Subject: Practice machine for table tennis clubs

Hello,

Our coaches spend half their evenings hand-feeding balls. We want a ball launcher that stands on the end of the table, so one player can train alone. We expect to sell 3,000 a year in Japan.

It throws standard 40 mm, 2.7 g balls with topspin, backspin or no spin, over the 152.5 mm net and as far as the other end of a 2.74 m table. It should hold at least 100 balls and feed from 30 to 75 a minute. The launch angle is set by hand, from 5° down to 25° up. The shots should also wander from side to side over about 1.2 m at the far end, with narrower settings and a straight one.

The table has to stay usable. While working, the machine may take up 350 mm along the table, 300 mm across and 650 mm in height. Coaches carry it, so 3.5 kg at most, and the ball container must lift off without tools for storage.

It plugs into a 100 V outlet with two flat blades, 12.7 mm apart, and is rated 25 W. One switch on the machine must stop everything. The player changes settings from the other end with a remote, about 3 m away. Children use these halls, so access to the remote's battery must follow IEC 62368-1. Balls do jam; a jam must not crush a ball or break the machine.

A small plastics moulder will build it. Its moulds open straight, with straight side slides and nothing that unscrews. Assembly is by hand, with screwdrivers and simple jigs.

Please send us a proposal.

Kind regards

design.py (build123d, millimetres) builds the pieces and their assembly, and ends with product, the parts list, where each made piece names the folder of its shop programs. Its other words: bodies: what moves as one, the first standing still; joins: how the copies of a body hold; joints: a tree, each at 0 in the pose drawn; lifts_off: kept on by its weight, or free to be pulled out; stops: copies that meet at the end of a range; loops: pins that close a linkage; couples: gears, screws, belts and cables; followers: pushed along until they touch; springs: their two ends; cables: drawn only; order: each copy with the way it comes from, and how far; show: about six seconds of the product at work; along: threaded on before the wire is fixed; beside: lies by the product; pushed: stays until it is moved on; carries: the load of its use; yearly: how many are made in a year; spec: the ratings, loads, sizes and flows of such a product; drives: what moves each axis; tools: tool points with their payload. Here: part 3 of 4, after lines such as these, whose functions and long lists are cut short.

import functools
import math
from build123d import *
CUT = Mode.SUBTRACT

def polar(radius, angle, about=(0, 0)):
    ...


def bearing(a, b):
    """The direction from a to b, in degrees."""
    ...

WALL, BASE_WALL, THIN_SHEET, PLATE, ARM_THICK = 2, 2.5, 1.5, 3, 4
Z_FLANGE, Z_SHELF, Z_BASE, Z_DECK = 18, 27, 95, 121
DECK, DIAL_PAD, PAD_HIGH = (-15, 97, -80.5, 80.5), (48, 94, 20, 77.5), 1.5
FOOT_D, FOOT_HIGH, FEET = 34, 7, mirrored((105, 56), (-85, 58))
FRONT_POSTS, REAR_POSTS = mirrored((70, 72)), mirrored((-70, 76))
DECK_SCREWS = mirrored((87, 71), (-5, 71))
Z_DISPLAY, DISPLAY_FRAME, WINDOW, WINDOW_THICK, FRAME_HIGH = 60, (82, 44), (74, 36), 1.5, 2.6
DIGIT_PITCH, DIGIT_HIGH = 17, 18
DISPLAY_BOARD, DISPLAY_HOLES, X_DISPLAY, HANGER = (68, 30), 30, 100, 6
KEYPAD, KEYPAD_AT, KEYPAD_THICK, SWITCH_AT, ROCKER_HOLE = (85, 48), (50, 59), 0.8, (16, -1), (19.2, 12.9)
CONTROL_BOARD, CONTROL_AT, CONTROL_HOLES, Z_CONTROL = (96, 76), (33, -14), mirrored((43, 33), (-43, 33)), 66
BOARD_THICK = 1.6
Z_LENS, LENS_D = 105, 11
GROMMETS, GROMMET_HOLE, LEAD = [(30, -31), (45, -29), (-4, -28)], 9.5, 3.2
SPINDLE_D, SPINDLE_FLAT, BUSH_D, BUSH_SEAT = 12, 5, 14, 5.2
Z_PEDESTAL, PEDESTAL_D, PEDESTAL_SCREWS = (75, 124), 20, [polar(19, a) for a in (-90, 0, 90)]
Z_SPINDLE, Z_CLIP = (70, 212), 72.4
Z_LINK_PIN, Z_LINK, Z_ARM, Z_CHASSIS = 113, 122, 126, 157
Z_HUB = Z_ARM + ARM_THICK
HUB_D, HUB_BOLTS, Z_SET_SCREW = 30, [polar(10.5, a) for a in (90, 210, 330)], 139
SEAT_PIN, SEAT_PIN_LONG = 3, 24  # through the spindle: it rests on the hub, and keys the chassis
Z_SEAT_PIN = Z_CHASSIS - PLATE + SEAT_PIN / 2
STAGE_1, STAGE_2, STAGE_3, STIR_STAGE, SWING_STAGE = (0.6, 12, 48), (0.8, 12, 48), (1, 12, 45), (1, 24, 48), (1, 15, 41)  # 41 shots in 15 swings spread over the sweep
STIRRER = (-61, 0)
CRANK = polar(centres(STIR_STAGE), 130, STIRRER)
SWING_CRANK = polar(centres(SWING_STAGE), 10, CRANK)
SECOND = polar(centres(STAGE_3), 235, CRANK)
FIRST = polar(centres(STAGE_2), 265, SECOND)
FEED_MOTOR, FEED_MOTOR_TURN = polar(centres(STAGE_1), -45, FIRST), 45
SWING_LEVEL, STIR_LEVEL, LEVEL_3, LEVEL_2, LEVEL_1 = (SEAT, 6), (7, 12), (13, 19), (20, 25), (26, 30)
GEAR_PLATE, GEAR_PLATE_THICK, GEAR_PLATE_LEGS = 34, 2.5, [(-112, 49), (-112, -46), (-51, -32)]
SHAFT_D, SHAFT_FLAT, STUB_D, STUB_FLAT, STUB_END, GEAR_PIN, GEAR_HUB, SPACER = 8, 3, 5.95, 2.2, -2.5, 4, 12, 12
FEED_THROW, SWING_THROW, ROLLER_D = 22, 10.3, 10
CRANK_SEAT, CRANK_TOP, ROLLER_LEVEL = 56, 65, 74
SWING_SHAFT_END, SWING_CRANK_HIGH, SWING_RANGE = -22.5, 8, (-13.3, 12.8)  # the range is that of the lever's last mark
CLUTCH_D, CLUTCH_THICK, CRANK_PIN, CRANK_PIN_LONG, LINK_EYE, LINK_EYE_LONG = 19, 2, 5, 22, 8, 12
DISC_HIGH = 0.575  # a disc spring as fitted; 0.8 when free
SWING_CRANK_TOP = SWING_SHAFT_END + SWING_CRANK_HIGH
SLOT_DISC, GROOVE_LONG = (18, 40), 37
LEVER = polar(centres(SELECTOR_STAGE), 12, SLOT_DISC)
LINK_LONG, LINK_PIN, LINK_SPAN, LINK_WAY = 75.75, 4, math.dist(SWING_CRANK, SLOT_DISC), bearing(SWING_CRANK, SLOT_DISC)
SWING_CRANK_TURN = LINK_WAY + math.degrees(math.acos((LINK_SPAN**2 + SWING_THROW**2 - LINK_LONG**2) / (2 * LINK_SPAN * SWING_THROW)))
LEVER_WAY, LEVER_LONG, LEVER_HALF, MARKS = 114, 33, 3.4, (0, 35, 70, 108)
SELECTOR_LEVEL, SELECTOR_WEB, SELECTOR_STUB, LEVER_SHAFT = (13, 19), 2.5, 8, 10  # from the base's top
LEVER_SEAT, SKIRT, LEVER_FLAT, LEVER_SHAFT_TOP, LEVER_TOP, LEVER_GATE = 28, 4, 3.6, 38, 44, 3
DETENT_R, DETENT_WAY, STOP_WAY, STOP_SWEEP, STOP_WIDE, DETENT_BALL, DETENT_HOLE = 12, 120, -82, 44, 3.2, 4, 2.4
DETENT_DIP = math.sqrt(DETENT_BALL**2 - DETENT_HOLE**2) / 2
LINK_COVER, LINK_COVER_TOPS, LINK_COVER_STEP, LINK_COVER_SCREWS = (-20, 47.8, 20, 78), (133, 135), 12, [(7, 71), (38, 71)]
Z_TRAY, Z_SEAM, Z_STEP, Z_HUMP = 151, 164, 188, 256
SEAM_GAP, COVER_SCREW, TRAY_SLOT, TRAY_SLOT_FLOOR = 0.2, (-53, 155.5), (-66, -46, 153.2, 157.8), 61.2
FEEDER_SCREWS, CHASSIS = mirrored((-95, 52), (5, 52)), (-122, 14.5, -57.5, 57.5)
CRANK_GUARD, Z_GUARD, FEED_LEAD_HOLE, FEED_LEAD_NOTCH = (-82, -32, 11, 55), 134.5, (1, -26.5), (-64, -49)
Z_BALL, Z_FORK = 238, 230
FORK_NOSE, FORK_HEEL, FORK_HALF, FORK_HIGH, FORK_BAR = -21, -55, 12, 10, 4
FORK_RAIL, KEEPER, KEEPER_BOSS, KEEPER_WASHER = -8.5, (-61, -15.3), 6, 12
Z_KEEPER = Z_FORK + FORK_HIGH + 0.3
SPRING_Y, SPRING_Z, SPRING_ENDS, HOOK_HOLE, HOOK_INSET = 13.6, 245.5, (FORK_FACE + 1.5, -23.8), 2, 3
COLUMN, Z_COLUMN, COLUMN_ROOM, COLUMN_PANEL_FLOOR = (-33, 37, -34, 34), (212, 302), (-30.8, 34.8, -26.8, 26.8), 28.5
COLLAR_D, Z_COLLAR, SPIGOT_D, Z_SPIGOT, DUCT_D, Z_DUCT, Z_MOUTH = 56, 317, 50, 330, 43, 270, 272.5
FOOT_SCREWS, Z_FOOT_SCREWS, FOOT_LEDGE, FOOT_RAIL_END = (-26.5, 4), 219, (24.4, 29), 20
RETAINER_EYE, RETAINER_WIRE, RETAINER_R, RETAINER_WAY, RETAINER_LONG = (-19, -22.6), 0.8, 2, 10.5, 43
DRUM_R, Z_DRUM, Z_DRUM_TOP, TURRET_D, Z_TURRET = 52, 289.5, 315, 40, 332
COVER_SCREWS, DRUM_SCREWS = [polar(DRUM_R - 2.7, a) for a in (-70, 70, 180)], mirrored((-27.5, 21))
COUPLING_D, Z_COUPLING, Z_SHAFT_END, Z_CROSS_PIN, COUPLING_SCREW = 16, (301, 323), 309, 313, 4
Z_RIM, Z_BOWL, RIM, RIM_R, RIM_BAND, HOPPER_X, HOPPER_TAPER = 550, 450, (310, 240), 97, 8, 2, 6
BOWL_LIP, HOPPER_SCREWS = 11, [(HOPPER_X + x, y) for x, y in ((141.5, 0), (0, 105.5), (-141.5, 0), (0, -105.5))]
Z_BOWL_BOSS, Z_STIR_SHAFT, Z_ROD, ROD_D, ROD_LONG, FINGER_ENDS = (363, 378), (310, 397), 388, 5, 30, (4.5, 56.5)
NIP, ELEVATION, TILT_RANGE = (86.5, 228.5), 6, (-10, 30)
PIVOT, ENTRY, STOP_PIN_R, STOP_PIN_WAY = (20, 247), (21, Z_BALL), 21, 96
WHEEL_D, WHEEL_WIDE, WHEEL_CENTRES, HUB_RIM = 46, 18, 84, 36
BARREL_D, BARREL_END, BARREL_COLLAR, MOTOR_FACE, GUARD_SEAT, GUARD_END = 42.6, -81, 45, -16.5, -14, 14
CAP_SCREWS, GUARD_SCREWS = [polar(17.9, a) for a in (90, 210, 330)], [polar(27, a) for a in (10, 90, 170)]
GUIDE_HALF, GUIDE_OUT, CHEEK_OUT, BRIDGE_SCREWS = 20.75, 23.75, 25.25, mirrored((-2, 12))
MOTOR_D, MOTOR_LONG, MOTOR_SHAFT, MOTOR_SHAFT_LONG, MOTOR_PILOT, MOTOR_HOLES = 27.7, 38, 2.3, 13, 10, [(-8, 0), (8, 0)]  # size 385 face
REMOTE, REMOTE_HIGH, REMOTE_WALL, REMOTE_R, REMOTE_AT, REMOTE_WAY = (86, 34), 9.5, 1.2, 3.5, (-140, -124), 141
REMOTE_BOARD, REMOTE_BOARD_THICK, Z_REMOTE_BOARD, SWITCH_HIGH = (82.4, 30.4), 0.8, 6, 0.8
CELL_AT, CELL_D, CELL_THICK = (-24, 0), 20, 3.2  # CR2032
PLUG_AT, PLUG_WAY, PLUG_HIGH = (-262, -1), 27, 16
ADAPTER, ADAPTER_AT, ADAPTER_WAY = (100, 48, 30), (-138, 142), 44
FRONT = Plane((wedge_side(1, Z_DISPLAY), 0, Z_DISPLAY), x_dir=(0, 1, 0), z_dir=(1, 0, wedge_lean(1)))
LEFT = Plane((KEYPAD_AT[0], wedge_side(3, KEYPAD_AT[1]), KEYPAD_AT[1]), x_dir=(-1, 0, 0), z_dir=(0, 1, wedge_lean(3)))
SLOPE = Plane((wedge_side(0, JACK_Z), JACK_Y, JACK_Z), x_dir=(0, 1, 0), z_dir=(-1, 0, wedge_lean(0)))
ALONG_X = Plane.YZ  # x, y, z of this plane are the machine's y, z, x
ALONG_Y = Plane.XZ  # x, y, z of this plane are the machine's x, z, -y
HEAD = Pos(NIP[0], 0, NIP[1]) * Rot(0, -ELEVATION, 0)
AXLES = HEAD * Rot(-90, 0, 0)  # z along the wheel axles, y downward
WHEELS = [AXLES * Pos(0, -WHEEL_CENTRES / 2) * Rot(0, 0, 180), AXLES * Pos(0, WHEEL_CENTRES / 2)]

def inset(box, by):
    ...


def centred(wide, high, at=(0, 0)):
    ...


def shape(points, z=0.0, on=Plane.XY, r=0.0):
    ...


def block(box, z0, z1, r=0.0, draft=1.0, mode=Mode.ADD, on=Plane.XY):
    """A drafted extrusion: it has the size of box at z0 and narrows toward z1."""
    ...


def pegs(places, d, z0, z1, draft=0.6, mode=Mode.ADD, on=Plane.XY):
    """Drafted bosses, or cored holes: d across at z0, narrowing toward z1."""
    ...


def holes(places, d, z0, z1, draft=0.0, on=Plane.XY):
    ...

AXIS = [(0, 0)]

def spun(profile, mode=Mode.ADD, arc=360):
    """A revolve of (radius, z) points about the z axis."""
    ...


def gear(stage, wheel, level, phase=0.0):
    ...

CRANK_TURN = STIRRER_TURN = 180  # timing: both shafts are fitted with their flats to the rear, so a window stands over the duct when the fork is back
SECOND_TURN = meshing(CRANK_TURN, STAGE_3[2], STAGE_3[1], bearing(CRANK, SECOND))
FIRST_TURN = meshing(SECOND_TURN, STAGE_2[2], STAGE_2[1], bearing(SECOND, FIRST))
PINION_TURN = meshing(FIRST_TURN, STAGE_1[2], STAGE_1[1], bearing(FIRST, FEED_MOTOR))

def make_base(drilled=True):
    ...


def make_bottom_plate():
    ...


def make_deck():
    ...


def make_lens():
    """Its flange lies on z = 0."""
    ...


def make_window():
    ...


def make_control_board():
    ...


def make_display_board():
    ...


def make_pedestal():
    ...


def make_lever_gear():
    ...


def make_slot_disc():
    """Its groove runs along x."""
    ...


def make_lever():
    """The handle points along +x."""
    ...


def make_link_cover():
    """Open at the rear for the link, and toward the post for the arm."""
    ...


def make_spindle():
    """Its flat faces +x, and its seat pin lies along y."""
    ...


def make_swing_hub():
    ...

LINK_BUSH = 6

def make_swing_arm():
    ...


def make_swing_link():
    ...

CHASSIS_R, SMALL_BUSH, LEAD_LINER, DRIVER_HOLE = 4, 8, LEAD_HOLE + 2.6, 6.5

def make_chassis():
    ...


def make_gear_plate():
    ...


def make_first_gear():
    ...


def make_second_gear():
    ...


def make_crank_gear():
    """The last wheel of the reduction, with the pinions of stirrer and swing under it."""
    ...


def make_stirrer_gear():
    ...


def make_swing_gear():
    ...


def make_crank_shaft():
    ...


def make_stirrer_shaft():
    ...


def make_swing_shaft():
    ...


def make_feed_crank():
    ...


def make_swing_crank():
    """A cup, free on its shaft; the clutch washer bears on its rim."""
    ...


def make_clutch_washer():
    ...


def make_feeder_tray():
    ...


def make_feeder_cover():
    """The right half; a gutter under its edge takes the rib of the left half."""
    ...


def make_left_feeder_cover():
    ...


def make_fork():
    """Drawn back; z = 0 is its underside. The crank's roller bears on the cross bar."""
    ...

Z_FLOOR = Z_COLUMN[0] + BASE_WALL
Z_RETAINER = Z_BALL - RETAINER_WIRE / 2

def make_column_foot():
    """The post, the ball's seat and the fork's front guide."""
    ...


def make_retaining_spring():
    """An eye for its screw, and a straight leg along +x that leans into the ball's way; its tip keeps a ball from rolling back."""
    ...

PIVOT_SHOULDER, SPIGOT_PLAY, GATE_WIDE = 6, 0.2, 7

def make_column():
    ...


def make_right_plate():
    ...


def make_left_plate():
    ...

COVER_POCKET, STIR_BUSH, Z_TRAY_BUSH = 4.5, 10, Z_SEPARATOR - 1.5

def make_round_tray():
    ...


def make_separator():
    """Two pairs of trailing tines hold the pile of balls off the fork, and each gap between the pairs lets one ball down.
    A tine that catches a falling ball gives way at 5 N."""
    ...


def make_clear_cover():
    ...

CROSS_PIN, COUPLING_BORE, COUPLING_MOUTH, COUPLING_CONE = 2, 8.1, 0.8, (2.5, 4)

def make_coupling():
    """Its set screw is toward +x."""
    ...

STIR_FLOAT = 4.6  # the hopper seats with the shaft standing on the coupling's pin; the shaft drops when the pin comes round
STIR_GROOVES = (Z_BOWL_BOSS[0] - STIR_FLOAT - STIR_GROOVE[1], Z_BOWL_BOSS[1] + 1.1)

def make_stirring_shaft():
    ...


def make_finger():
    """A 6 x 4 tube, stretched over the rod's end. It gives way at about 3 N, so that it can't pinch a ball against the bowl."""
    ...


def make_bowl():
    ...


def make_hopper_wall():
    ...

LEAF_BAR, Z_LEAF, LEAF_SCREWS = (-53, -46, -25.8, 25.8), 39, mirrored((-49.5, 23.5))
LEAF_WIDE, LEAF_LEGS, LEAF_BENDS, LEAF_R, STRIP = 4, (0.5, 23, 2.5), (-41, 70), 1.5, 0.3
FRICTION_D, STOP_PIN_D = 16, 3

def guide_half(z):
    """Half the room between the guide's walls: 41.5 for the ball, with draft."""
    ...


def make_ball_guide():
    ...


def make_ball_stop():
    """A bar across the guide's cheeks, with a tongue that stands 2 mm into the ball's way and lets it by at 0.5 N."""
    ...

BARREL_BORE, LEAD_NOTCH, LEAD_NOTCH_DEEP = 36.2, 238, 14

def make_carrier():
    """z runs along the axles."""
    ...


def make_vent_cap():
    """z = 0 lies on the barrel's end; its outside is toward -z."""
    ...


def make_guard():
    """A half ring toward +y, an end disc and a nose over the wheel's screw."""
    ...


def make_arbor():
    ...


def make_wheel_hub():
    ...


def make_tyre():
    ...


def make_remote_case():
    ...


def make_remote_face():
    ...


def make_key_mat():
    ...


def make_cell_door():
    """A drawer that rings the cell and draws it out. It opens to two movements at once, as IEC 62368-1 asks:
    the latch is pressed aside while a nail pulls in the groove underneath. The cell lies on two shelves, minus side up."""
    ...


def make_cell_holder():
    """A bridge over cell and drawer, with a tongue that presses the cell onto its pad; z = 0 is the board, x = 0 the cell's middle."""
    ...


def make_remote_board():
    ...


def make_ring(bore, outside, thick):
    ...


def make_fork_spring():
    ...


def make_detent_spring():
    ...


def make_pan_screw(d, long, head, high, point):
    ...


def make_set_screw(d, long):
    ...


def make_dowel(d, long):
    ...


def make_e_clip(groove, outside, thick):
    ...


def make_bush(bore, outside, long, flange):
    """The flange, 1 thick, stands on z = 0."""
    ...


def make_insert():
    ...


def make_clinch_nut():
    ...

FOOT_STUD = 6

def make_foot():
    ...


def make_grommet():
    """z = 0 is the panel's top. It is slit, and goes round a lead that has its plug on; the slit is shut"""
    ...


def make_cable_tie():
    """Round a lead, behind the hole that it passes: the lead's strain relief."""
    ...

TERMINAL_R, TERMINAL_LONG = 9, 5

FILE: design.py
def make_motor():
    """Its face is z = 0; the tags stand on its back."""
    with BuildPart() as motor:
        pegs(AXIS, MOTOR_D, 0, -MOTOR_LONG, 0)
        fillet(motor.edges().filter_by(GeomType.CIRCLE), 1)
        pegs(AXIS, MOTOR_PILOT, 2.2, -MOTOR_LONG - 3, 0)
        for y in (-TERMINAL_R, TERMINAL_R):
            block(centred(2.8, 0.5, (0, y)), -MOTOR_LONG, -MOTOR_LONG - TERMINAL_LONG, 0, 0)
        holes(AXIS, MOTOR_SHAFT + 0.05, 3, -MOTOR_LONG)
        holes(MOTOR_HOLES, 2.5, 0, -4)
    return motor.part


def make_motor_shaft():
    with BuildPart() as shaft:
        pegs(AXIS, MOTOR_SHAFT, 0.1 - MOTOR_LONG, MOTOR_SHAFT_LONG, 0)
    return shaft.part


def make_motor_pinion():
    with BuildPart() as pinion:
        gear(STAGE_1, False, (LEVEL_1[0] - 0.6, LEVEL_1[1] + 1))
        holes(AXIS, MOTOR_SHAFT - 0.02, 0, GEAR_PLATE)
    return pinion.part


TILT_WASHER, FRICTION_THICK = 1.6, 1.2  # hard fibre, so the head doesn't spring back: the two sides hold 0.6 N m, and the head weighs 0.2
SHOULDER_LONG = COLUMN_PANEL_FLOOR + TILT_WASHER + 2 * DISC_HIGH - CHEEK_OUT


def make_shoulder_screw():
    """z = 0 is the shoulder's end."""
    with BuildPart() as screw:
        spun([(0, -4), (2, -4), (2, 0), (PIVOT_SHOULDER / 2, 0), (PIVOT_SHOULDER / 2, SHOULDER_LONG), (5, SHOULDER_LONG), (5, SHOULDER_LONG + 3), (0, SHOULDER_LONG + 3)])
        with BuildSketch(Plane.XY.offset(SHOULDER_LONG + 3)):
            RegularPolygon(1.5, 6, major_radius=False)
        extrude(amount=-2, mode=CUT)
    return screw.part


def make_disc_spring():
    """As fitted; its inner edge lies on z = 0."""
    thick = 0.35
    with BuildPart() as disc:
        spun([(3.1, 0), (6.25, DISC_HIGH - thick), (6.25, DISC_HIGH), (3.1, thick)])
    return disc.part


def make_ball():
    with BuildPart() as ball:
        Sphere(DETENT_BALL / 2)
    return ball.part


def make_rocker():
    with BuildPart() as switch:
        block(centred(21, 15), 0, 2, 0, 0)
        block(centred(19, 12.7), 0, -11, 0, 0)
        extrude(shape([(-8.3, 2), (8.3, 2), (8.3, 5.1), (0, 3.1), (-8.3, 3.1)], on=ALONG_Y), 5, both=True)
        for x in (-3.5, 3.5):
            block(centred(0.8, 4.8, (x, 0)), -11, -17.1, 0, 0)
    return switch.part


def make_keypad():
    with BuildPart() as keypad:
        block(centred(*KEYPAD), 0, KEYPAD_THICK, 2, 0)
        pegs([(x, y) for x in (-34, -22, -10) for y in (-12, 10)], 9, KEYPAD_THICK, KEYPAD_THICK + 0.5, 45)
        block(centred(*ROCKER_HOLE, SWITCH_AT), 0, KEYPAD_THICK, 0, 0, CUT)
    return keypad.part


def make_socket():
    with BuildPart() as socket:
        spun([(0, -13), (3.25, -13), (3.25, -8), (4, -8), (4, 0), (5, 0), (5, 2), (2.8, 2), (2.8, -7.5), (0, -7.5)])
    return socket.part


def make_socket_nut():
    with BuildPart() as nut:
        with BuildSketch():
            RegularPolygon(6.5, 6, major_radius=False)
            Circle(4, mode=CUT)
        extrude(amount=4)
    return nut.part


DC_PLUG_LONG = 30


def make_dc_plug():
    with BuildPart() as plug:
        spun([(0, -7), (2.75, -7), (2.75, 2), (5, 2), (4.6, 20), (3, 21), (2.4, DC_PLUG_LONG), (0, DC_PLUG_LONG)])
    return plug.part


def make_adapter():
    with BuildPart() as adapter:
        block(centred(*ADAPTER[:2]), 0, ADAPTER[2], 0, 0)
        fillet(adapter.edges(), 4)
        pegs([(0, ADAPTER[2] / 2)], 7, -ADAPTER[0] / 2 - 8, ADAPTER[0] / 2 + 8, 0, on=ALONG_X)
    return adapter.part


PLUG_LONG, BLADE, BLADE_LONG, BLADE_PITCH = 45, (1.5, 6.3), 17, 12.7  # NEMA 1-15


def make_mains_plug():
    """Its blades point toward -x."""
    with BuildPart() as plug:
        block(centred(24, PLUG_HIGH), 0, 3, 3, 0, on=ALONG_X)
        block(centred(19, 13), 3, 20, 3, 2, on=ALONG_X)
        block(centred(8, 6), 20, PLUG_LONG, 2, 1, on=ALONG_X)
        for k, x in enumerate((22, 28.5, 34.5, 40.5)):
            block(centred(16 - 2.2 * k, 12.5 - 1.6 * k), x, x + 3.5, 2.5, 0, on=ALONG_X)
        for side in (1, -1):
            block(centred(*BLADE, (side * BLADE_PITCH / 2, 0)), 0, 10, 0, 0, CUT, ALONG_X)
    return plug.part


def make_plug_blade():
    with BuildPart() as blade:
        block(centred(*BLADE), 10, -BLADE_LONG, 0, 0, on=ALONG_X)
        fillet(blade.edges().filter_by(Axis.Y).group_by(Axis.X)[0], 2)
        holes([(5 - BLADE_LONG, 0)], 3, -1, 1, on=ALONG_Y)
    return blade.part


def make_receiver():
    with BuildPart() as receiver:
        block(centred(5, 6), 0, -4, 0, 0)
        for x in (-2, 0, 2):
            block(centred(0.5, 0.5, (x, 0)), -4, -9, 0, 0)
    return receiver.part


def make_cell():
    """z = 0 is its minus side."""
    with BuildPart() as cell:
        pegs(AXIS, CELL_D, 0, CELL_THICK, 0)
        chamfer(cell.edges().group_by(Axis.Z)[0], 0.9)
        fillet(cell.edges().group_by(Axis.Z)[-1], 0.4)
    return cell.part


DIGITS, DIGITS_THICK = (3 * DIGIT_PITCH, 24), 7.5


def segments(z):
    wide, high, bar = DIGIT_HIGH / 2 - 1.4, DIGIT_HIGH / 2 - 0.8, 1.6
    with BuildSketch(Plane.XY.offset(z)) as sketch:
        with GridLocations(DIGIT_PITCH, 0, 3, 1):
            with GridLocations(0, high, 1, 3):
                Rectangle(wide - bar - 0.6, bar)
            with GridLocations(wide, high, 2, 2):
                Rectangle(bar, high - 0.8)
            with Locations((wide / 2 + 2.6, -high)):
                Circle(bar / 2)
    return sketch.sketch


def make_digit_frame():
    with BuildPart() as frame:
        block(centred(*DIGITS), 0, DIGITS_THICK, 0, 0)
        block(inset(centred(*DIGITS), 1), 0, DIGITS_THICK - 2, 0, 0, CUT)
        extrude(segments(0), DIGITS_THICK, mode=CUT)
    return frame.part


def make_digit_segments():
    with BuildPart() as light:
        block(inset(centred(*DIGITS), 1), 0, DIGITS_THICK - 2, 0, 0)
        extrude(segments(0), DIGITS_THICK)
    return light.part


# ================================================================ Assembly
DOWN = Rot(180, 0, 0)


def at(place, z, turn=0):
    return Pos(*place, z) * Rot(0, 0, turn)


def sideways(place, y):
    """On the plane at y, with z pointing away from the middle."""
    return Pos(place[0], y, place[1]) * Rot(-math.copysign(90, y), 0, 0)


CRANK_AT, SWING_CRANK_AT = at(CRANK, Z_CHASSIS, CRANK_TURN), at(SWING_CRANK, Z_CHASSIS, SWING_CRANK_TURN)
STIRRER_AT = at(STIRRER, 0, STIRRER_TURN)
ROLLER, LINK_EYE_AT = polar(FEED_THROW, CRANK_TURN, CRANK), polar(SWING_THROW, SWING_CRANK_TURN, SWING_CRANK)
DETENT = polar(DETENT_R, DETENT_WAY, LEVER)
Z_MOTOR = Z_CHASSIS + GEAR_PLATE + GEAR_PLATE_THICK
FEED_MOTOR_AT = at(FEED_MOTOR, Z_MOTOR, FEED_MOTOR_TURN) * DOWN
DISPLAY_AT = Plane((X_DISPLAY + BOARD_THICK, 0, Z_DISPLAY), x_dir=(0, -1, 0), z_dir=(-1, 0, 0)).location
DIGITS_AT = Plane((X_DISPLAY + BOARD_THICK, 0, Z_DISPLAY), x_dir=(0, 1, 0), z_dir=(1, 0, 0)).location
LENS_AT = Plane((DECK[1] + 1.5, 0, Z_LENS), x_dir=(0, 1, 0), z_dir=(1, 0, 0)).location
CONTROL_PLACE = at(CONTROL_AT, Z_CONTROL) * Rot(0, 180, 0)
CLUTCH_AT, DISC_PAIR = SWING_CRANK_AT * Pos(0, 0, SWING_CRANK_TOP), (Location(), Pos(0, 0, 2 * DISC_HIGH) * DOWN)
REMOTE_PLACE, ADAPTER_PLACE, PLUG_PLACE = at(REMOTE_AT, 0, REMOTE_WAY), at(ADAPTER_AT, 0, ADAPTER_WAY), at(PLUG_AT, PLUG_HIGH / 2, PLUG_WAY)
SWITCH_PLACE = LEFT.location * Pos(*SWITCH_AT, KEYPAD_THICK)
STOP_PIN = polar(STOP_PIN_R, STOP_PIN_WAY, PIVOT)
Z_NOTCH, NOTCHES = BARREL_END + 10, (180 - LEAD_NOTCH, LEAD_NOTCH)
TIES = [*[at(place, Z_DECK - BASE_WALL - 1.5) * DOWN for place in GROMMETS], at(FEED_LEAD_NOTCH, Z_MOTOR),
        *[place * Pos(*polar(BARREL_BORE / 2, turn), Z_NOTCH) * Rot(0, 0, turn) * Rot(0, -90, 0) for place, turn in zip(WHEELS, NOTCHES)]]

if __name__ == "__main__":
    screw, long_screw = (make_pan_screw(2.9, long, 5.5, 2.4, True) for long in (9.5, 13))
    small_screw, long_small_screw = (make_pan_screw(2.2, long, 4.2, 1.8, True) for long in (6.5, 9.5))
    m3_screw, m3_short, m3_long = (make_pan_screw(3, long, 5.6, 2.4, False) for long in (8, 6, 30))
    motor_screw = make_pan_screw(2.5, 5, 5, 2.1, False)
    motor, motor_shaft, m3_washer = make_motor(), make_motor_shaft(), make_ring(3.2, 7, 0.5)
    foot, clinch_nut, grommet, clutch_washer = make_foot(), make_clinch_nut(), make_grommet(), make_clutch_washer()
    spindle_bush, shaft_bush = make_bush(SPINDLE_D + 0.03, BUSH_D, 6, 20), make_bush(6.03, SMALL_BUSH, 4, 12)
    gear_pin, gear_spacer, stir_clip = make_dowel(GEAR_PIN, 40), make_ring(4.2, 7, SPACER), make_e_clip(6, 12, 0.7)
    insert, friction_washer, tilt_washer, shoulder_screw = make_insert(), make_ring(6.2, FRICTION_D, FRICTION_THICK), make_ring(6.4, 12, TILT_WASHER), make_shoulder_screw()
    disc_spring, stop_pin = make_disc_spring(), make_dowel(STOP_PIN_D, 8)
    vent_cap, guard, arbor, tyre = make_vent_cap(), make_guard(), make_arbor(), make_tyre()

    assembly = Compound(children=[
        Location() * make_base(),  # Base-1
        Pos(0, 0, Z_FLANGE) * make_bottom_plate(),  # Bottom plate-1
        *[at(p, Z_FLANGE + THIN_SHEET) * clinch_nut for p in FEET],  # Foot nut
        *[at(p, 0) * foot for p in FEET],  # Foot

        *[at(p, Z_FLANGE) * DOWN * screw for p in FRONT_POSTS + REAR_POSTS],  # Bottom screw
        CONTROL_PLACE * make_control_board(),  # Control board-1
        *[CONTROL_PLACE * Pos(*p, BOARD_THICK) * screw for p in CONTROL_HOLES],  # Board screw
        DISPLAY_AT * make_display_board(),  # Display board-1
        DIGITS_AT * make_digit_frame(),  # LED display-1
        DIGITS_AT * make_digit_segments(),  # LED display segments-1
        *[DIGITS_AT * Pos(x, 0) * screw for x in (-DISPLAY_HOLES, DISPLAY_HOLES)],  # Display screw
        FRONT.location * Pos(0, 0, FRAME_HIGH - WINDOW_THICK) * make_window(),  # Display window-1
        LEFT.location * make_keypad(),  # Keypad-1
        SWITCH_PLACE * make_rocker(),  # Power switch-1
        SLOPE.location * make_socket(),  # Power socket-1
        SLOPE.location * Pos(0, 0, -BASE_WALL - 4) * make_socket_nut(),  # Socket nut-1
        SLOPE.location * make_dc_plug(),  # DC plug-1
        ADAPTER_PLACE * make_adapter(),  # Adapter-1
        PLUG_PLACE * make_mains_plug(),  # Mains plug-1
        *[PLUG_PLACE * Pos(0, side * BLADE_PITCH / 2) * make_plug_blade() for side in (1, -1)],  # Plug blade

        Location() * make_deck(),  # Deck-1
        *[at(p, Z_BASE - BASE_WALL) * DOWN * screw for p in DECK_SCREWS],  # Deck screw
        *[at(p, Z_DECK) * grommet for p in GROMMETS],  # Grommet
        *[place * make_cable_tie() for place in TIES],  # Cable tie
        LENS_AT * make_lens(),  # Receiver lens-1
        LENS_AT * Pos(0, 0, 0.4) * make_receiver(),  # Infrared receiver-1
        Location() * make_link_cover(),  # Link cover-1
        *[at(p, Z_DECK - BASE_WALL) * DOWN * screw for p in LINK_COVER_SCREWS],  # Link cover screw
        Location() * make_pedestal(),  # Pedestal-1
        *[at(p, Z_BASE + PLATE) * screw for p in PEDESTAL_SCREWS],  # Pedestal screw
        *[place * spindle_bush for place in (Pos(0, 0, Z_PEDESTAL[1]), Pos(0, 0, Z_PEDESTAL[0]) * DOWN)],  # Spindle bush
        Pos(0, 0, Z_PEDESTAL[1] + 1) * make_ring(12.2, 24, 1),  # Thrust washer-1

        at(LEVER, Z_BASE) * make_lever_gear(),  # Lever gear-1
        at(LEVER, Z_BASE, LEVER_WAY) * make_lever(),  # Selector lever-1
        at(LEVER, Z_BASE + LEVER_SHAFT_TOP + BASE_WALL) * screw,  # Lever screw-1
        at(SLOT_DISC, Z_BASE, LINK_WAY) * make_slot_disc(),  # Slot disc-1
        at(DETENT, Z_BASE) * make_detent_spring(),  # Detent spring-1
        at(DETENT, Z_BASE + SELECTOR_LEVEL[0] - DETENT_DIP) * make_ball(),  # Detent ball-1

        Rot(0, 0, -90) * make_spindle(),  # Spindle-1
        Pos(-SEAT_PIN_LONG / 2, 0, Z_SEAT_PIN) * Rot(0, 90, 0) * make_dowel(SEAT_PIN, SEAT_PIN_LONG),  # Spindle pin-1
        Pos(0, 0, Z_CLIP) * make_e_clip(9, 18.5, 1.1),  # Spindle clip-1
        Pos(0, 0, Z_HUB) * make_swing_hub(),  # Swing hub-1
        sideways((0, Z_SET_SCREW), -SPINDLE_FLAT - 10) * make_set_screw(5, 10),  # Hub set screw, thread lock-1
        Pos(0, 0, Z_ARM) * make_swing_arm(),  # Swing arm-1
        *[at(p, Z_CHASSIS) * m3_long for p in HUB_BOLTS],  # Hub screw, thread lock
        Pos(0, 0, Z_CHASSIS) * make_chassis(),  # Chassis-1
        *[at(p, Z_CHASSIS) * shaft_bush for p in (CRANK, STIRRER, SWING_CRANK)],  # Shaft bush
        *[at(p, Z_CHASSIS - PLATE) * gear_pin for p in (FIRST, SECOND)],  # Gear pin
        *[at(p, Z_CHASSIS) * gear_spacer for p in (FIRST, SECOND)],  # Gear spacer
        Pos(0, 0, Z_CHASSIS) * make_gear_plate(),  # Gear plate-1
        *[at(p, Z_CHASSIS + GEAR_PLATE_THICK) * m3_short for p in GEAR_PLATE_LEGS],  # Gear plate screw
        FEED_MOTOR_AT * motor,  # Feed motor-1
        FEED_MOTOR_AT * motor_shaft,  # Feed motor shaft-1
        *[FEED_MOTOR_AT * Pos(*p, GEAR_PLATE_THICK) * motor_screw for p in MOTOR_HOLES],  # Feed motor screw, nylon patch
        at(FEED_MOTOR, Z_CHASSIS, PINION_TURN) * make_motor_pinion(),  # Motor pinion-1
        at(FIRST, Z_CHASSIS, FIRST_TURN) * make_first_gear(),  # First gear-1
        at(SECOND, Z_CHASSIS, SECOND_TURN) * make_second_gear(),  # Second gear-1
        CRANK_AT * make_crank_gear(),  # Crank gear-1
        CRANK_AT * make_crank_shaft(),  # Crank shaft-1
        CRANK_AT * make_feed_crank(),  # Feed crank-1
        CRANK_AT * Pos(0, 0, CRANK_TOP + PLATE) * m3_screw,  # Crank screw, nylon patch-1
        at(ROLLER, Z_CHASSIS + ROLLER_LEVEL) * make_ring(3, 5.2, 4),  # Roller inner ring-1
        at(ROLLER, Z_CHASSIS + ROLLER_LEVEL) * make_ring(5.8, ROLLER_D, 4),  # Roller-1
        at(ROLLER, Z_CHASSIS + ROLLER_LEVEL + 4) * long_screw,  # Roller screw-1
        STIRRER_AT * Pos(0, 0, Z_CHASSIS) * make_stirrer_gear(),  # Stirrer gear-1
        STIRRER_AT * Pos(0, 0, Z_CHASSIS) * make_stirrer_shaft(),  # Stirrer shaft-1
        SWING_CRANK_AT * make_swing_gear(),  # Swing gear-1
        SWING_CRANK_AT * make_swing_shaft(),  # Swing shaft-1
        SWING_CRANK_AT * make_swing_crank(),  # Swing crank-1
        *[CLUTCH_AT * Pos(0, 0, z) * clutch_washer for z in (0, CLUTCH_THICK + 2 * DISC_HIGH)],  # Clutch washer
        *[CLUTCH_AT * Pos(0, 0, CLUTCH_THICK) * place * disc_spring for place in DISC_PAIR],  # Clutch spring
        SWING_CRANK_AT * Pos(0, 0, SWING_SHAFT_END - 0.8) * make_ring(3.2, 9, 0.8),  # Crank washer-1
        SWING_CRANK_AT * Pos(0, 0, SWING_SHAFT_END - 0.8) * DOWN * m3_short,  # Clutch screw, thread lock-1
        CLUTCH_AT * Pos(SWING_THROW, 0, -CRANK_PIN_LONG - 0.4) * make_dowel(CRANK_PIN, CRANK_PIN_LONG),  # Crank pin-1
        at(LINK_EYE_AT, Z_LINK, bearing(LINK_EYE_AT, SLOT_DISC)) * make_swing_link(),  # Swing link-1
        at(LINK_EYE_AT, Z_LINK) * make_ring(CRANK_PIN + 0.04, LINK_EYE, LINK_EYE_LONG),  # Link eye bush-1
        at(LINK_EYE_AT, Z_LINK - 0.9) * make_ring(CRANK_PIN, 11.5, 0.8),  # Link clip-1
        at(SLOT_DISC, Z_LINK_PIN) * make_dowel(LINK_PIN, 16),  # Link pin-1
        at(SLOT_DISC, Z_LINK + PLATE) * make_ring(LINK_PIN, LINK_BUSH, 4),  # Link bush-1

        Location() * make_feeder_tray(),  # Feeder tray-1
        *[at(p, Z_TRAY) * DOWN * m3_screw for p in FEEDER_SCREWS],  # Feeder screw
        Location() * make_feeder_cover(),  # Feeder cover-1
        Location() * make_left_feeder_cover(),  # Left feeder cover-1
        *[sideways(COVER_SCREW, side * TRAY_SLOT_FLOOR) * long_small_screw for side in (1, -1)],  # Cover screw
        Pos(0, 0, Z_FORK) * make_fork(),  # Feed fork-1
        at(KEEPER, Z_KEEPER) * make_ring(3.2, KEEPER_WASHER, 1),  # Keeper washer-1
        at(KEEPER, Z_KEEPER + 1) * screw,  # Keeper screw-1
        Pos(SPRING_ENDS[0], SPRING_Y, SPRING_Z) * Rot(0, 90, 0) * make_fork_spring(),  # Fork spring-1
        Location() * make_column_foot(),  # Column foot-1
        Pos(0, 0, Z_FLOOR) * make_pan_screw(4, 12, 8, 3.1, False),  # Spindle screw-1
        at(RETAINER_EYE, Z_BALL, RETAINER_WAY) * make_retaining_spring(),  # Ball retaining spring-1
        at(RETAINER_EYE, Z_RETAINER + RETAINER_WIRE) * screw,  # Retainer screw-1
        Location() * make_column(),  # Column-1
        *[sideways((x, Z_FOOT_SCREWS), side * COLUMN_PANEL_FLOOR) * screw for side in (1, -1) for x in FOOT_SCREWS],  # Column screw
        ALONG_Y.offset(COLUMN[3]).location * make_right_plate(),  # Right side plate-1
        Plane((0, COLUMN[3], 0), x_dir=(-1, 0, 0), z_dir=(0, 1, 0)).location * make_left_plate(),  # Left side plate-1
        at(STIRRER, 0) * make_round_tray(),  # Round tray-1
        *[at(p, Z_DRUM + WALL) * screw for p in DRUM_SCREWS],  # Round tray screw
        at(STIRRER, Z_TRAY_BUSH) * make_bush(SHAFT_D + 0.1, STIR_BUSH, 6, 15),  # Tray bush-1
        STIRRER_AT * make_separator(),  # Separator disc-1
        STIRRER_AT * make_coupling(),  # Coupling-1
        STIRRER_AT * Pos(SHAFT_FLAT + 5, 0, Z_COUPLING[0] + COUPLING_SCREW) * Rot(0, 90, 0) * make_set_screw(4, 5),  # Coupling set screw, thread lock-1
        STIRRER_AT * Pos(-7, 0, Z_CROSS_PIN) * Rot(0, 90, 0) * make_dowel(CROSS_PIN, 14),  # Coupling pin-1
        at(STIRRER, 0) * make_clear_cover(),  # Clear cover-1
        *[at(STIRRER, Z_COLUMN[1] + WALL) * Pos(*p) * small_screw for p in COVER_SCREWS],  # Clear cover screw

        Location() * make_bowl(),  # Bowl-1
        Location() * make_hopper_wall(),  # Hopper wall-1
        *[at(p, Z_BOWL - WALL) * DOWN * screw for p in HOPPER_SCREWS],  # Hopper screw
        at(STIRRER, Z_BOWL_BOSS[1]) * make_bush(SHAFT_D + 0.1, STIR_BUSH, 15, 15),  # Stirrer bush-1
        STIRRER_AT * make_stirring_shaft(),  # Stirring shaft-1
        *[STIRRER_AT * Pos(0, 0, z) * stir_clip for z in STIR_GROOVES],  # Stirrer clip
        STIRRER_AT * Pos(-ROD_LONG / 2, 0, Z_ROD) * Rot(0, 90, 0) * make_dowel(ROD_D, ROD_LONG),  # Stirring rod-1
        *[STIRRER_AT * Pos(0, 0, Z_ROD) * Rot(0, turn, 0) * make_finger() for turn in (90, -90)],  # Stirring finger
        STIRRER_AT * Pos(0, 0, Z_ROD + ROD_D / 2 + 6) * make_set_screw(3, 6),  # Rod set screw, thread lock-1

        HEAD * make_ball_guide(),  # Ball guide-1
        HEAD * make_ball_stop(),  # Ball stop spring-1
        *[HEAD * Pos(*p, Z_LEAF + STRIP) * small_screw for p in LEAF_SCREWS],  # Ball stop screw
        *[sideways(PIVOT, side * CHEEK_OUT) * insert for side in (1, -1)],  # Pivot insert
        *[sideways(PIVOT, side * CHEEK_OUT) * friction_washer for side in (1, -1)],  # Friction washer
        *[sideways(PIVOT, side * COLUMN_PANEL_FLOOR) * tilt_washer for side in (1, -1)],  # Tilt washer
        *[sideways(PIVOT, side * (COLUMN_PANEL_FLOOR + TILT_WASHER)) * place * disc_spring for side in (1, -1) for place in DISC_PAIR],  # Disc spring
        *[sideways(PIVOT, side * CHEEK_OUT) * shoulder_screw for side in (1, -1)],  # Tilt screw
        *[sideways(STOP_PIN, side * (GUIDE_HALF + 0.6)) * stop_pin for side in (1, -1)],  # Tilt stop pin
        AXLES * make_carrier(),  # Motor carrier-1
        *[AXLES * Pos(x, y, -guide_half(-y)) * screw for x, y in BRIDGE_SCREWS],  # Carrier screw
        *[place * Pos(0, 0, MOTOR_FACE) * motor for place in WHEELS],  # Wheel motor
        *[place * Pos(0, 0, MOTOR_FACE) * motor_shaft for place in WHEELS],  # Wheel motor shaft
        *[place * Pos(*p, GUARD_SEAT) * motor_screw for place in WHEELS for p in MOTOR_HOLES],  # Wheel motor screw, nylon patch
        *[place * Pos(0, 0, BARREL_END) * vent_cap for place in WHEELS],  # Vent cap
        *[place * Pos(*p, BARREL_END - WALL) * DOWN * small_screw for place in WHEELS for p in CAP_SCREWS],  # Cap screw
        *[place * arbor for place in WHEELS],  # Wheel arbor
        *[place * make_wheel_hub() for place in WHEELS],  # Wheel hub
        *[place * tyre for place in WHEELS],  # Tyre
        *[place * Pos(0, 0, WHEEL_WIDE / 2) * m3_washer for place in WHEELS],  # Wheel washer
        *[place * Pos(0, 0, WHEEL_WIDE / 2 + 0.5) * m3_screw for place in WHEELS],  # Wheel screw, thread lock
        *[place * guard for place in WHEELS],  # Wheel guard
        *[place * Pos(*p, GUARD_SEAT - PLATE) * DOWN * long_small_screw for place in WHEELS for p in GUARD_SCREWS],  # Guard screw

        REMOTE_PLACE * make_remote_case(),  # Remote case-1
        REMOTE_PLACE * Pos(0, 0, Z_REMOTE_BOARD) * make_remote_board(),  # Remote board-1
        REMOTE_PLACE * at(CELL_AT, Z_REMOTE_BOARD) * DOWN * make_cell_holder(),  # Cell holder-1
        REMOTE_PLACE * at(CELL_AT, Z_REMOTE_BOARD) * DOWN * make_cell(),  # Coin cell-1
        REMOTE_PLACE * make_key_mat(),  # Key mat-1
        REMOTE_PLACE * make_remote_face(),  # Remote face-1
        REMOTE_PLACE * make_cell_door(),  # Cell door-1
    ])


# ================================================================ Product
BLACK, GREY, PALE, WHITE, ZINC = "#2b2a28 plastic", "#8a887f plastic", "#d8d6cc plastic", "#ecebe4 plastic", "zinc steel"
STEEL, SHEET_STEEL, MILD_STEEL, BRASS = "free-cutting steel 11SMnPb30", "galvanised steel DX51D", "mild steel S235", "brass C360"
ACETAL, FILLED = "acetal (POM)", "PA6-GF30"
UP, UNDER, AHEAD, BEHIND, LEFTWARD, RIGHTWARD = (0, 0, 1), (0, 0, -1), (1, 0, 0), (-1, 0, 0), (0, 1, 0), (0, -1, 0)


def point(place, *xyz):
    return [round(v, 3) for v in (place * Pos(*xyz)).position]


def way(place, *xyz):
    return [round(v, 4) for v in (place * Pos(*xyz)).position - place.position]


def copies(name, count, first=1):
    return [f"{name}-{k}" for k in range(first, first + count)]


def thread(d, pitch, start, end, male=False):
    return {"male": male, "d": d, "pitch": pitch, "from": list(start), "to": list(end)}


def made(material, finish, *names, **more):
    return {name: {"folder": name.lower().replace(" ", "_"), "material": material, "finish": finish, **more} for name in names}


def bought(what, *names, **more):
    return {name: {"bought": what, **more} for name in names}


def put(what, direction=None, travel=15, **more):
    step = {"put": [what] if isinstance(what, str) else what, **more}
    return {**step, "from": list(direction), "travel": travel} if direction else step


def group(name, *steps):
    return {"group": name, "steps": list(steps)}


def hinge(name, on, moves, place, axis=UP, **more):
    return {"name": name, "type": "hinge", "on": on, "moves": moves, "at": list(place), "axis": list(axis), **more}


def meshes(follower, driver, turns, *between):
    return {"follows": follower, "drive": driver, "ratio": -turns, "between": list(between)}


def cable(d, colour, *stops):
    """A cable through (body, point) stops; where a stop gives no direction, it runs from its neighbour to its neighbour."""
    places = [Vector(*stop[1]) for stop in stops]
    ways = [Vector(*stop[2]) if len(stop) > 2 else (here - places[max(k - 1, 0)]).normalized() + (places[k + 1] - here).normalized() if 0 < k < len(stops) - 1
            else places[min(k + 1, len(stops) - 1)] - places[max(k - 1, 0)] for k, (stop, here) in enumerate(zip(stops, places))]
    return {"d": d, "finish": f"{colour} rubber",
            "through": [[stop[0], [round(v, 2) for v in place], [round(v, 3) for v in along.normalized()]] for stop, place, along in zip(stops, places, ways)]}


MOTOR = "brushed DC motor 385, 12 V 6 W, knurled shaft, with suppression capacitors"
MOTOR_THREADS = [thread(2.5, 0.45, (*p, 0), (*p, -4)) for p in MOTOR_HOLES]
LED_DISPLAY = "LED display, 3 digits, 0.7 inch, common cathode"
MAINS_PLUG = "two-blade mains plug 125 V 7 A"
WHEEL_NAMES = "top wheel", "bottom wheel"
SHOT = way(HEAD, 1, 0, 0)
SLOT_WAY = [*polar(1, LINK_WAY), 0]

# The control board's sockets, about its middle
SOCKETS = {"power": (-31, 29), "top": (-10, -29), "bottom": (8, -29), "feed": (-28, -29), "display": (40, 2), "keypad": (14, 29), "receiver": (28, -29)}
DISPLAY_SOCKET, SOCKET_HIGH = (-20, 0), 7


def socket(name, aside=0, along=UNDER):
    return "base", point(CONTROL_PLACE, SOCKETS[name][0], SOCKETS[name][1] + aside, BOARD_THICK + SOCKET_HIGH), along


def round_board(name, x):
    """From a socket at the board's right edge, round that edge and over the board to x."""
    start, edge = socket(name)[1][0], CONTROL_AT[1] - CONTROL_BOARD[1] / 2
    return [socket(name), ("base", (start, edge - 7, Z_CONTROL - 25), RIGHTWARD), ("base", ((start + x) / 2, edge - 23, Z_CONTROL - 8), UP), ("base", (x, edge - 4, Z_CONTROL + 9), LEFTWARD)]


def through_deck(k, hole):
    """Through a hole in the base's top, and grommet k."""
    return [("base", (*hole, Z_BASE - 4), UP), *[("base", (*GROMMETS[k], z), UP) for z in (Z_DECK - 6, Z_DECK + 4)]]


def motor_wires(body, place, fork, along, plus=1):
    """The two cores from the end of a lead's sleeve to the tags of the motor at place; plus = -1 crosses them, and the motor runs the other way."""
    return [cable(1.2, colour, (body, fork, along), (body, point(place, 0, side * TERMINAL_R, -MOTOR_LONG - TERMINAL_LONG + 1)))
            for colour, side in (("red", plus), ("black", -plus))]


def wheel_lead(k, plus, *stops):
    """From the board, through grommet k and the stops, and in at the notch of barrel k."""
    turn = NOTCHES[k]
    notch, sleeve_end = (point(WHEELS[k], *polar(r, turn), Z_NOTCH) for r in (BARREL_D / 2 + 1, 14))
    inward = way(WHEELS[k], *polar(-1, turn), 0)
    return [cable(LEAD, "black", *round_board(("top", "bottom")[k], GROMMETS[k][0]), *through_deck(k, GROMMETS[k]), *stops, ("head", notch, inward), ("head", sleeve_end, inward)),
            *motor_wires("head", WHEELS[k] * Pos(0, 0, MOTOR_FACE), sleeve_end, inward, plus)]


FEED_SLEEVE_END = point(FEED_MOTOR_AT, 12, 0, -MOTOR_LONG - 12)
SWITCH_TAGS = [point(SWITCH_PLACE, x, 0, -16.5) for x in (-3.5, 3.5)]
SOCKET_TAGS = [point(SLOPE.location, x, 0, -13) for x in (-2, 2)]

product = {
    "name": "Table tennis ball launcher",
    "yearly": 3000,
    "pieces": {
        **made("ABS", BLACK, "Base", "Deck", "Link cover", "Feeder tray", "Feeder cover", "Left feeder cover", "Column", "Right side plate", "Left side plate", "Round tray"),
        **made("ABS", GREY, "Selector lever", "Ball guide", "Motor carrier", "Vent cap"),
        **made("ABS", "#3a3a3c plastic", "Remote case", "Cell door"),
        **made("ABS", "#8f8a7c plastic", "Remote face"),
        **made("PC", "clear", "Clear cover", "Wheel guard", "Hopper wall"),
        **made("PC", "#a8542e translucent", "Bowl"),
        **made("PC", "#4a1612 plastic", "Receiver lens"),
        **made("acrylic", "#77777f clear", "Display window"),
        **made(FILLED, BLACK, "Pedestal", "Column foot", "Feed fork"),
        **made(ACETAL, WHITE, "Gear plate", "Second gear", "Stirrer gear", "Swing gear", "Feed crank", "Lever gear"),
        **made(ACETAL, BLACK, "Separator disc", "Swing crank"),
        **made("PA6", WHITE, "First gear", "Crank gear", "Slot disc"),
        **made("PA6", PALE, "Wheel hub"),
        **made("silicone", "#c9c6bb rubber", "Tyre"),
        **made("silicone", "#b9bcc4 rubber", "Key mat"),
        **made(SHEET_STEEL, ZINC, "Bottom plate", "Clutch washer"),
        **made(MILD_STEEL, "blackened steel", "Swing link"),
        **made(SHEET_STEEL, ZINC, "Chassis", threads=[thread(3, 0.5, (*p, 0), (*p, -PLATE)) for p in GEAR_PLATE_LEGS + FEEDER_SCREWS]),
        **made(MILD_STEEL, "blackened steel", "Swing arm", threads=[thread(3, 0.5, (*p, ARM_THICK), (*p, 0)) for p in HUB_BOLTS]),
        **made(STEEL, "nickel", "Spindle", "Crank shaft", "Stirrer shaft", "Swing shaft", "Stirring shaft"),
        **made(BRASS, "nickel", "Coupling"),
        **made(STEEL, "blackened steel", "Swing hub"),
        **made(BRASS, "brass", "Wheel arbor"),
        **made("stainless spring steel 301", "stainless steel", "Ball retaining spring", "Ball stop spring", flexible=True),
        **made("phosphor bronze", "nickel", "Cell holder", flexible=True),
        **made("stainless steel 304", "stainless steel", "Fork spring", "Detent spring"),
        **made("FR4", "green plastic", "Control board", "Remote board"),
        **made("FR4", "black plastic", "Display board"),

        **bought("TAPPING 2.9x9.5", "Bottom screw", "Board screw", "Display screw", "Deck screw", "Link cover screw", "Pedestal screw", "Lever screw",
                 "Keeper screw", "Retainer screw", "Column screw", "Round tray screw", "Hopper screw", "Carrier screw"),
        **bought("TAPPING 2.9x13", "Roller screw"),
        **bought("TAPPING 2.2x9.5", "Cover screw", finish="blackened steel"),
        **bought("TAPPING 2.2x6.5", "Cap screw", "Clear cover screw", "Ball stop screw", finish="nickel"),
        **bought("TAPPING 2.2x9.5", "Guard screw", finish="nickel"),
        **bought("ISO7045 M2.5x5", "Feed motor screw, nylon patch", "Wheel motor screw, nylon patch"),
        **bought("ISO7045 M3x6", "Gear plate screw", "Clutch screw, thread lock"),
        **bought("ISO7045 M3x8", "Feeder screw", "Crank screw, nylon patch", "Wheel screw, thread lock"),
        **bought("ISO7045 M3x30", "Hub screw, thread lock"),
        **bought("ISO7045 M4x12", "Spindle screw"),
        **bought("ISO4026 M5x10", "Hub set screw, thread lock"),
        **bought("ISO4026 M4x5", "Coupling set screw, thread lock"),
        **bought("ISO4026 M3x6", "Rod set screw, thread lock"),
        **bought("ISO2338 5x30", "Stirring rod"),
        **bought("ISO2338 5x22", "Crank pin"),
        **bought("ISO2338 3x24", "Spindle pin"),
        **bought("ISO2338 4x40", "Gear pin"),
        **bought("ISO2338 4x16", "Link pin"),
        **bought("ISO2338 2x14", "Coupling pin"),
        **bought("ISO7089 M3", "Wheel washer"),
        **bought("ISO4035 M8x1", "Socket nut"),
        **bought("DIN6799 9", "Spindle clip"),
        **bought("DIN6799 6", "Stirrer clip"),
        **bought("ISO7089 M6", "Tilt washer"),
        **bought("CLINCH M6", "Foot nut"),
        **bought("INSERT M4x4", "Pivot insert"),
        **bought("BALL 4", "Detent ball"),
        **bought("BEARING 623", "Roller inner ring", "Roller"),
        **bought("SWITCH rocker", "Power switch", finish="#c0281e plastic"),
        **bought("JACK 5.5x2.1", "Power socket"),
        **bought("large washer DIN 9021 M3", "Crank washer", finish=ZINC, material="steel", grams=0.4),
        **bought("mudguard washer 3.2 x 12 x 1", "Keeper washer", finish=ZINC, material="steel", grams=0.8),
        **bought("push-on retaining washer for a 5 mm shaft", "Link clip", finish="blackened steel", material="spring steel", grams=0.2),
        **bought("plain sintered bronze bush 5 x 8 x 12", "Link eye bush", finish="bronze", material="sintered bronze", grams=2.5),
        **bought("shoulder screw 6 x 6, M4, with nylon patch", "Tilt screw", finish="steel", material="steel", grams=3, threads=[thread(4, 0.7, (0, 0, 0), (0, 0, -4), True)]),
        **bought("disc spring DIN 2093 C 12.5 x 6.2 x 0.35, 130 N as fitted", "Disc spring", "Clutch spring", finish="blackened steel", material="spring steel", grams=0.25),
        **bought("grooved pin ISO 8740 3 x 8", "Tilt stop pin", finish="steel", material="steel", grams=0.4),
        **bought("hard fibre friction washer 6.2 x 16 x 1.2", "Friction washer", finish="#7a2e22 plastic", material="phenolic laminate", grams=0.3),
        **bought("flanged plain bush 12 x 14 x 6", "Spindle bush", finish=WHITE, material=ACETAL, grams=0.8),
        **bought("flanged plain bush 8 x 10 x 15", "Stirrer bush", finish=BLACK, material=ACETAL, grams=0.8),
        **bought("flanged sintered bronze bush 6 x 8 x 4", "Shaft bush", finish="bronze", material="sintered bronze", grams=1),
        **bought("plain bush 4 x 6 x 4", "Link bush", finish=BLACK, material=ACETAL, grams=0.1),
        **bought("flanged plain bush 8 x 10 x 6", "Tray bush", finish=BLACK, material=ACETAL, grams=0.4),
        **bought("plain thrust washer 12 x 24 x 1", "Thrust washer", finish=BLACK, material=ACETAL, grams=0.5),
        **bought("nylon spacer 4.2 x 7 x 12", "Gear spacer", finish=WHITE, material="PA6", grams=0.4),
        **bought("polyurethane tube 6 x 4, 95 Shore A, cut to 52", "Stirring finger", finish="white rubber", material="rubber", grams=1),
        **bought("cable tie 2.5 mm, drawn tight and cut", "Cable tie", finish="black plastic", material="PA6", grams=0.1),
        **bought("slit rubber grommet for a 9.5 mm hole", "Grommet", finish="black rubber", material="rubber", grams=0.6),
        **bought("levelling foot 34, M6 stud, rubber pad", "Foot", finish=BLACK, material="PA6", grams=12,
                 threads=[thread(6, 1, (0, 0, Z_FLANGE), (0, 0, Z_FLANGE + FOOT_STUD), True)]),
        **bought(MOTOR, "Wheel motor", "Feed motor", finish=ZINC, material="steel", grams=68, threads=MOTOR_THREADS),
        **bought(MOTOR, "Wheel motor shaft", "Feed motor shaft", finish="steel", material="steel", grams=1.7),
        **bought("brass motor pinion, module 0.6, 12 teeth, bore 2.3", "Motor pinion", finish="brass", material="brass", grams=2),
        **bought(LED_DISPLAY, "LED display", finish="#1c1c20 plastic", material="ABS", grams=4),
        **bought(LED_DISPLAY, "LED display segments", finish="white plastic", material="PC", grams=6),
        **bought("infrared receiver 38 kHz 5 V", "Infrared receiver", finish="black plastic", material="ABS", grams=0.4),
        **bought("lithium coin cell CR2032, 3 V", "Coin cell", finish="stainless steel", material="steel", grams=3),
        **bought("membrane keypad, 6 keys", "Keypad", finish="#77797c plastic", material="PET", grams=4),
        **bought("mains adapter 100 V, 12 V 5 A out, double insulated, fused, at least 85 % efficient", "Adapter", finish="black plastic", material="PC", grams=190),
        **bought("DC plug 5.5 x 2.1", "DC plug", finish="black plastic", material="PVC", grams=4),
        **bought(MAINS_PLUG, "Mains plug", finish="#222224 plastic", material="PVC", grams=10),
        **bought(MAINS_PLUG, "Plug blade", finish="brass", material="brass", grams=2),
    },
    "bodies": {
        "base": ["Base-1"],
        "turret": ["Spindle-1", "Spindle pin-1", "Spindle clip-1", "Swing hub-1", "Hub set screw, thread lock-1", "Swing arm-1", *copies("Hub screw, thread lock", 3), "Chassis-1", *copies("Shaft bush", 3),
                   *copies("Gear pin", 2), *copies("Gear spacer", 2), "Gear plate-1", *copies("Gear plate screw", 3), "Feed motor-1", *copies("Feed motor screw, nylon patch", 2),
                   "Cable tie-4", "Keeper washer-1", "Keeper screw-1",
                   "Feeder tray-1", *copies("Feeder screw", 4), "Feeder cover-1", "Left feeder cover-1", *copies("Cover screw", 2), "Fork spring-1", "Column foot-1",
                   "Spindle screw-1", "Ball retaining spring-1", "Retainer screw-1", "Column-1", *copies("Column screw", 4), "Right side plate-1",
                   "Left side plate-1", *copies("Tilt washer", 2), "Round tray-1", "Tray bush-1", *copies("Round tray screw", 2), "Clear cover-1",
                   *copies("Clear cover screw", 3)],
        "hopper": ["Bowl-1", "Hopper wall-1", *copies("Hopper screw", 4), "Stirrer bush-1"],
        "head": ["Ball guide-1", *copies("Pivot insert", 2), *copies("Friction washer", 2), *copies("Disc spring", 4), *copies("Tilt screw", 2), *copies("Tilt stop pin", 2), "Motor carrier-1",
                 *copies("Carrier screw", 2), *copies("Wheel motor", 2), *copies("Wheel motor screw, nylon patch", 4), *copies("Vent cap", 2), *copies("Cap screw", 6),
                 *copies("Wheel guard", 2), *copies("Guard screw", 6), *copies("Cable tie", 2, 5), "Ball stop spring-1", *copies("Ball stop screw", 2)],
        **{name: [f"{piece}-{k}" for piece in ("Wheel motor shaft", "Wheel arbor", "Wheel hub", "Tyre", "Wheel washer", "Wheel screw, thread lock")]
           for k, name in enumerate(WHEEL_NAMES, 1)},
        "feed crank": ["Crank gear-1", "Crank shaft-1", "Feed crank-1", "Crank screw, nylon patch-1", "Roller inner ring-1", "Roller screw-1"],
        "roller": ["Roller-1"],
        "second gear": ["Second gear-1"],
        "first gear": ["First gear-1"],
        "feed rotor": ["Feed motor shaft-1", "Motor pinion-1"],
        "fork": ["Feed fork-1"],
        "stirrer": ["Stirrer gear-1", "Stirrer shaft-1", "Separator disc-1", "Coupling-1", "Coupling set screw, thread lock-1", "Coupling pin-1"],
        "stirring rod": ["Stirring shaft-1", *copies("Stirrer clip", 2), "Stirring rod-1", "Rod set screw, thread lock-1", *copies("Stirring finger", 2)],
        "swing crank": ["Swing gear-1", "Swing shaft-1", *copies("Clutch washer", 2), *copies("Clutch spring", 2), "Swing crank-1", "Crank washer-1",
                        "Clutch screw, thread lock-1", "Crank pin-1", "Link clip-1"],
        "link": ["Swing link-1", "Link eye bush-1", "Link pin-1", "Link bush-1"],
        "lever": ["Lever gear-1", "Selector lever-1", "Lever screw-1"],
        "slot disc": ["Slot disc-1"],
        "detent": ["Detent ball-1"],
    },

    "joins": [
        *[[copy, "Bottom plate-1", "press"] for copy in copies("Foot nut", 4)],  # self-clinching
        *[[copy, "Deck-1", "snap"] for copy in copies("Grommet", 3)],
        *[[copy, "Pedestal-1", "press"] for copy in copies("Spindle bush", 2)],
        *[[copy, "Chassis-1", "press"] for copy in copies("Shaft bush", 3) + copies("Gear pin", 2)],
        *[[copy, "Stirring shaft-1", "snap"] for copy in copies("Stirrer clip", 2)],
        *[[copy, "Stirring rod-1", "press"] for copy in copies("Stirring finger", 2)],  # stretched from 4 to 5 over the rod, and drawn so
        *[[copy, "Ball guide-1", "press"] for copy in copies("Pivot insert", 2)],  # knurled, and melted in with a hot tip
        *[[copy, "Ball guide-1", "press"] for copy in copies("Tilt stop pin", 2)],
        *[[f"Wheel arbor-{k}", f"Wheel motor shaft-{k}", "press"] for k in (1, 2)],
        *[[f"Tyre-{k}", f"Wheel hub-{k}", "overmould"] for k in (1, 2)],
        ["Display window-1", "Base-1", "glue"], ["Keypad-1", "Base-1", "glue"],  # both on adhesive film, which peels for service
        ["Power switch-1", "Base-1", "snap"],  # its sprung wings are not drawn
        ["LED display segments-1", "Display board-1", "solder"], ["LED display-1", "LED display segments-1", "glue"],  # one bought part, cast in its frame
        ["DC plug-1", "Power socket-1", "press"],  # only the socket's spring contact holds it, and it pulls out by hand
        ["Receiver lens-1", "Deck-1", "press"], ["Infrared receiver-1", "Receiver lens-1", "glue"],
        ["Spindle clip-1", "Spindle-1", "snap"], ["Link pin-1", "Swing link-1", "press"], ["Link bush-1", "Link pin-1", "press"], ["Tray bush-1", "Round tray-1", "press"],
        ["Spindle pin-1", "Spindle-1", "press"], ["Crank pin-1", "Swing crank-1", "press"], ["Link eye bush-1", "Swing link-1", "press"], ["Link clip-1", "Crank pin-1", "press"],
        ["Motor pinion-1", "Feed motor shaft-1", "press"], ["Crank gear-1", "Crank shaft-1", "press"],
        ["Stirrer gear-1", "Stirrer shaft-1", "press"], ["Swing gear-1", "Swing shaft-1", "press"],
        ["Right side plate-1", "Column-1", "snap"], ["Left side plate-1", "Column-1", "snap"],
        ["Coupling pin-1", "Coupling-1", "press"], ["Stirrer bush-1", "Bowl-1", "press"],
        ["Remote face-1", "Remote case-1", "weld"],  # ultrasonic; the bead that melts is not drawn
        ["Cell door-1", "Remote case-1", "snap"],
        ["Cell holder-1", "Remote board-1", "solder"],
    ],
    "joints": [
        hinge("selector", "base", "lever", (*LEVER, Z_DECK), range=[-MARKS[-1], 0], holds_by=["Detent ball-1", "Lever gear-1"]),
        hinge("slot disc", "base", "slot disc", (*SLOT_DISC, Z_DECK)),
        {"name": "detent", "type": "slide", "on": "base", "moves": "detent", "at": [*DETENT, Z_BASE], "axis": list(UP), "range": [-1, 0]},
        # The swing has no motor of its own: the feed motor works it through the swing crank and link.
        hinge("swing", "base", "turret", (0, 0, Z_HUB), range=list(SWING_RANGE), after={"selector": -MARKS[-1]}),
        hinge("tilt", "turret", "head", (PIVOT[0], 0, PIVOT[1]), RIGHTWARD, range=[end - ELEVATION for end in TILT_RANGE], holds_by=["Friction washer-1", "Column-1"]),
        *[hinge(name, "head", name, point(place, 0, 0, 0), axis) for name, place, axis in zip(WHEEL_NAMES, WHEELS, (RIGHTWARD, LEFTWARD))],
        hinge("feed", "turret", "feed crank", (*CRANK, Z_CHASSIS)),
        hinge("roller", "feed crank", "roller", (*ROLLER, Z_CHASSIS + ROLLER_LEVEL)),
        *[hinge(name, "turret", name, (*place, Z_CHASSIS))
          for name, place in (("second gear", SECOND), ("first gear", FIRST), ("feed rotor", FEED_MOTOR), ("stirrer", STIRRER), ("swing crank", SWING_CRANK))],
        {"name": "hopper", "type": "slide", "on": "turret", "moves": "hopper", "at": [0, 0, Z_COLLAR], "axis": list(UP), "range": [0, Z_SPIGOT - Z_COLLAR], "lifts_off": True},
        # The coupling's cross pin turns the shaft. It is pushed up as the hopper is set on, and falls back by its weight until its upper clip lies on the bush.
        {"name": "stirring rod", "type": "turn-slide", "on": "hopper", "moves": "stirring rod", "at": [*STIRRER, Z_BOWL_BOSS[1]], "axis": list(UP), "range": [0, STIR_FLOAT]},
        hinge("link", "swing crank", "link", (*LINK_EYE_AT, Z_LINK)),
        {"name": "fork", "type": "slide", "on": "turret", "moves": "fork", "at": [FORK_NOSE, 0, Z_FORK], "axis": list(AHEAD), "range": [0, 2 * FEED_THROW]},
    ],
    "stops": [*[{"joint": "tilt", "at": end - ELEVATION, "between": ["Tilt stop pin-1", "Column-1"]} for end in TILT_RANGE],
              *[{"joint": "selector", "at": end, "between": ["Lever gear-1", "Base-1"]} for end in (-MARKS[-1], 0)],
              {"joint": "hopper", "at": 0, "between": ["Bowl-1", "Column-1"]},
              {"joint": "stirring rod.slide", "at": 0, "between": ["Stirrer clip-2", "Stirrer bush-1"]},
              {"joint": "stirring rod.slide", "at": STIR_FLOAT, "between": ["Stirrer clip-1", "Bowl-1"]}],
    "loops": [{"type": "slot", "between": [body, "link"], "at": [*SLOT_DISC, z], "axis": list(UP), "along": SLOT_WAY}
              for body, z in (("turret", Z_ARM + ARM_THICK / 2), ("slot disc", Z_DECK - 6))],
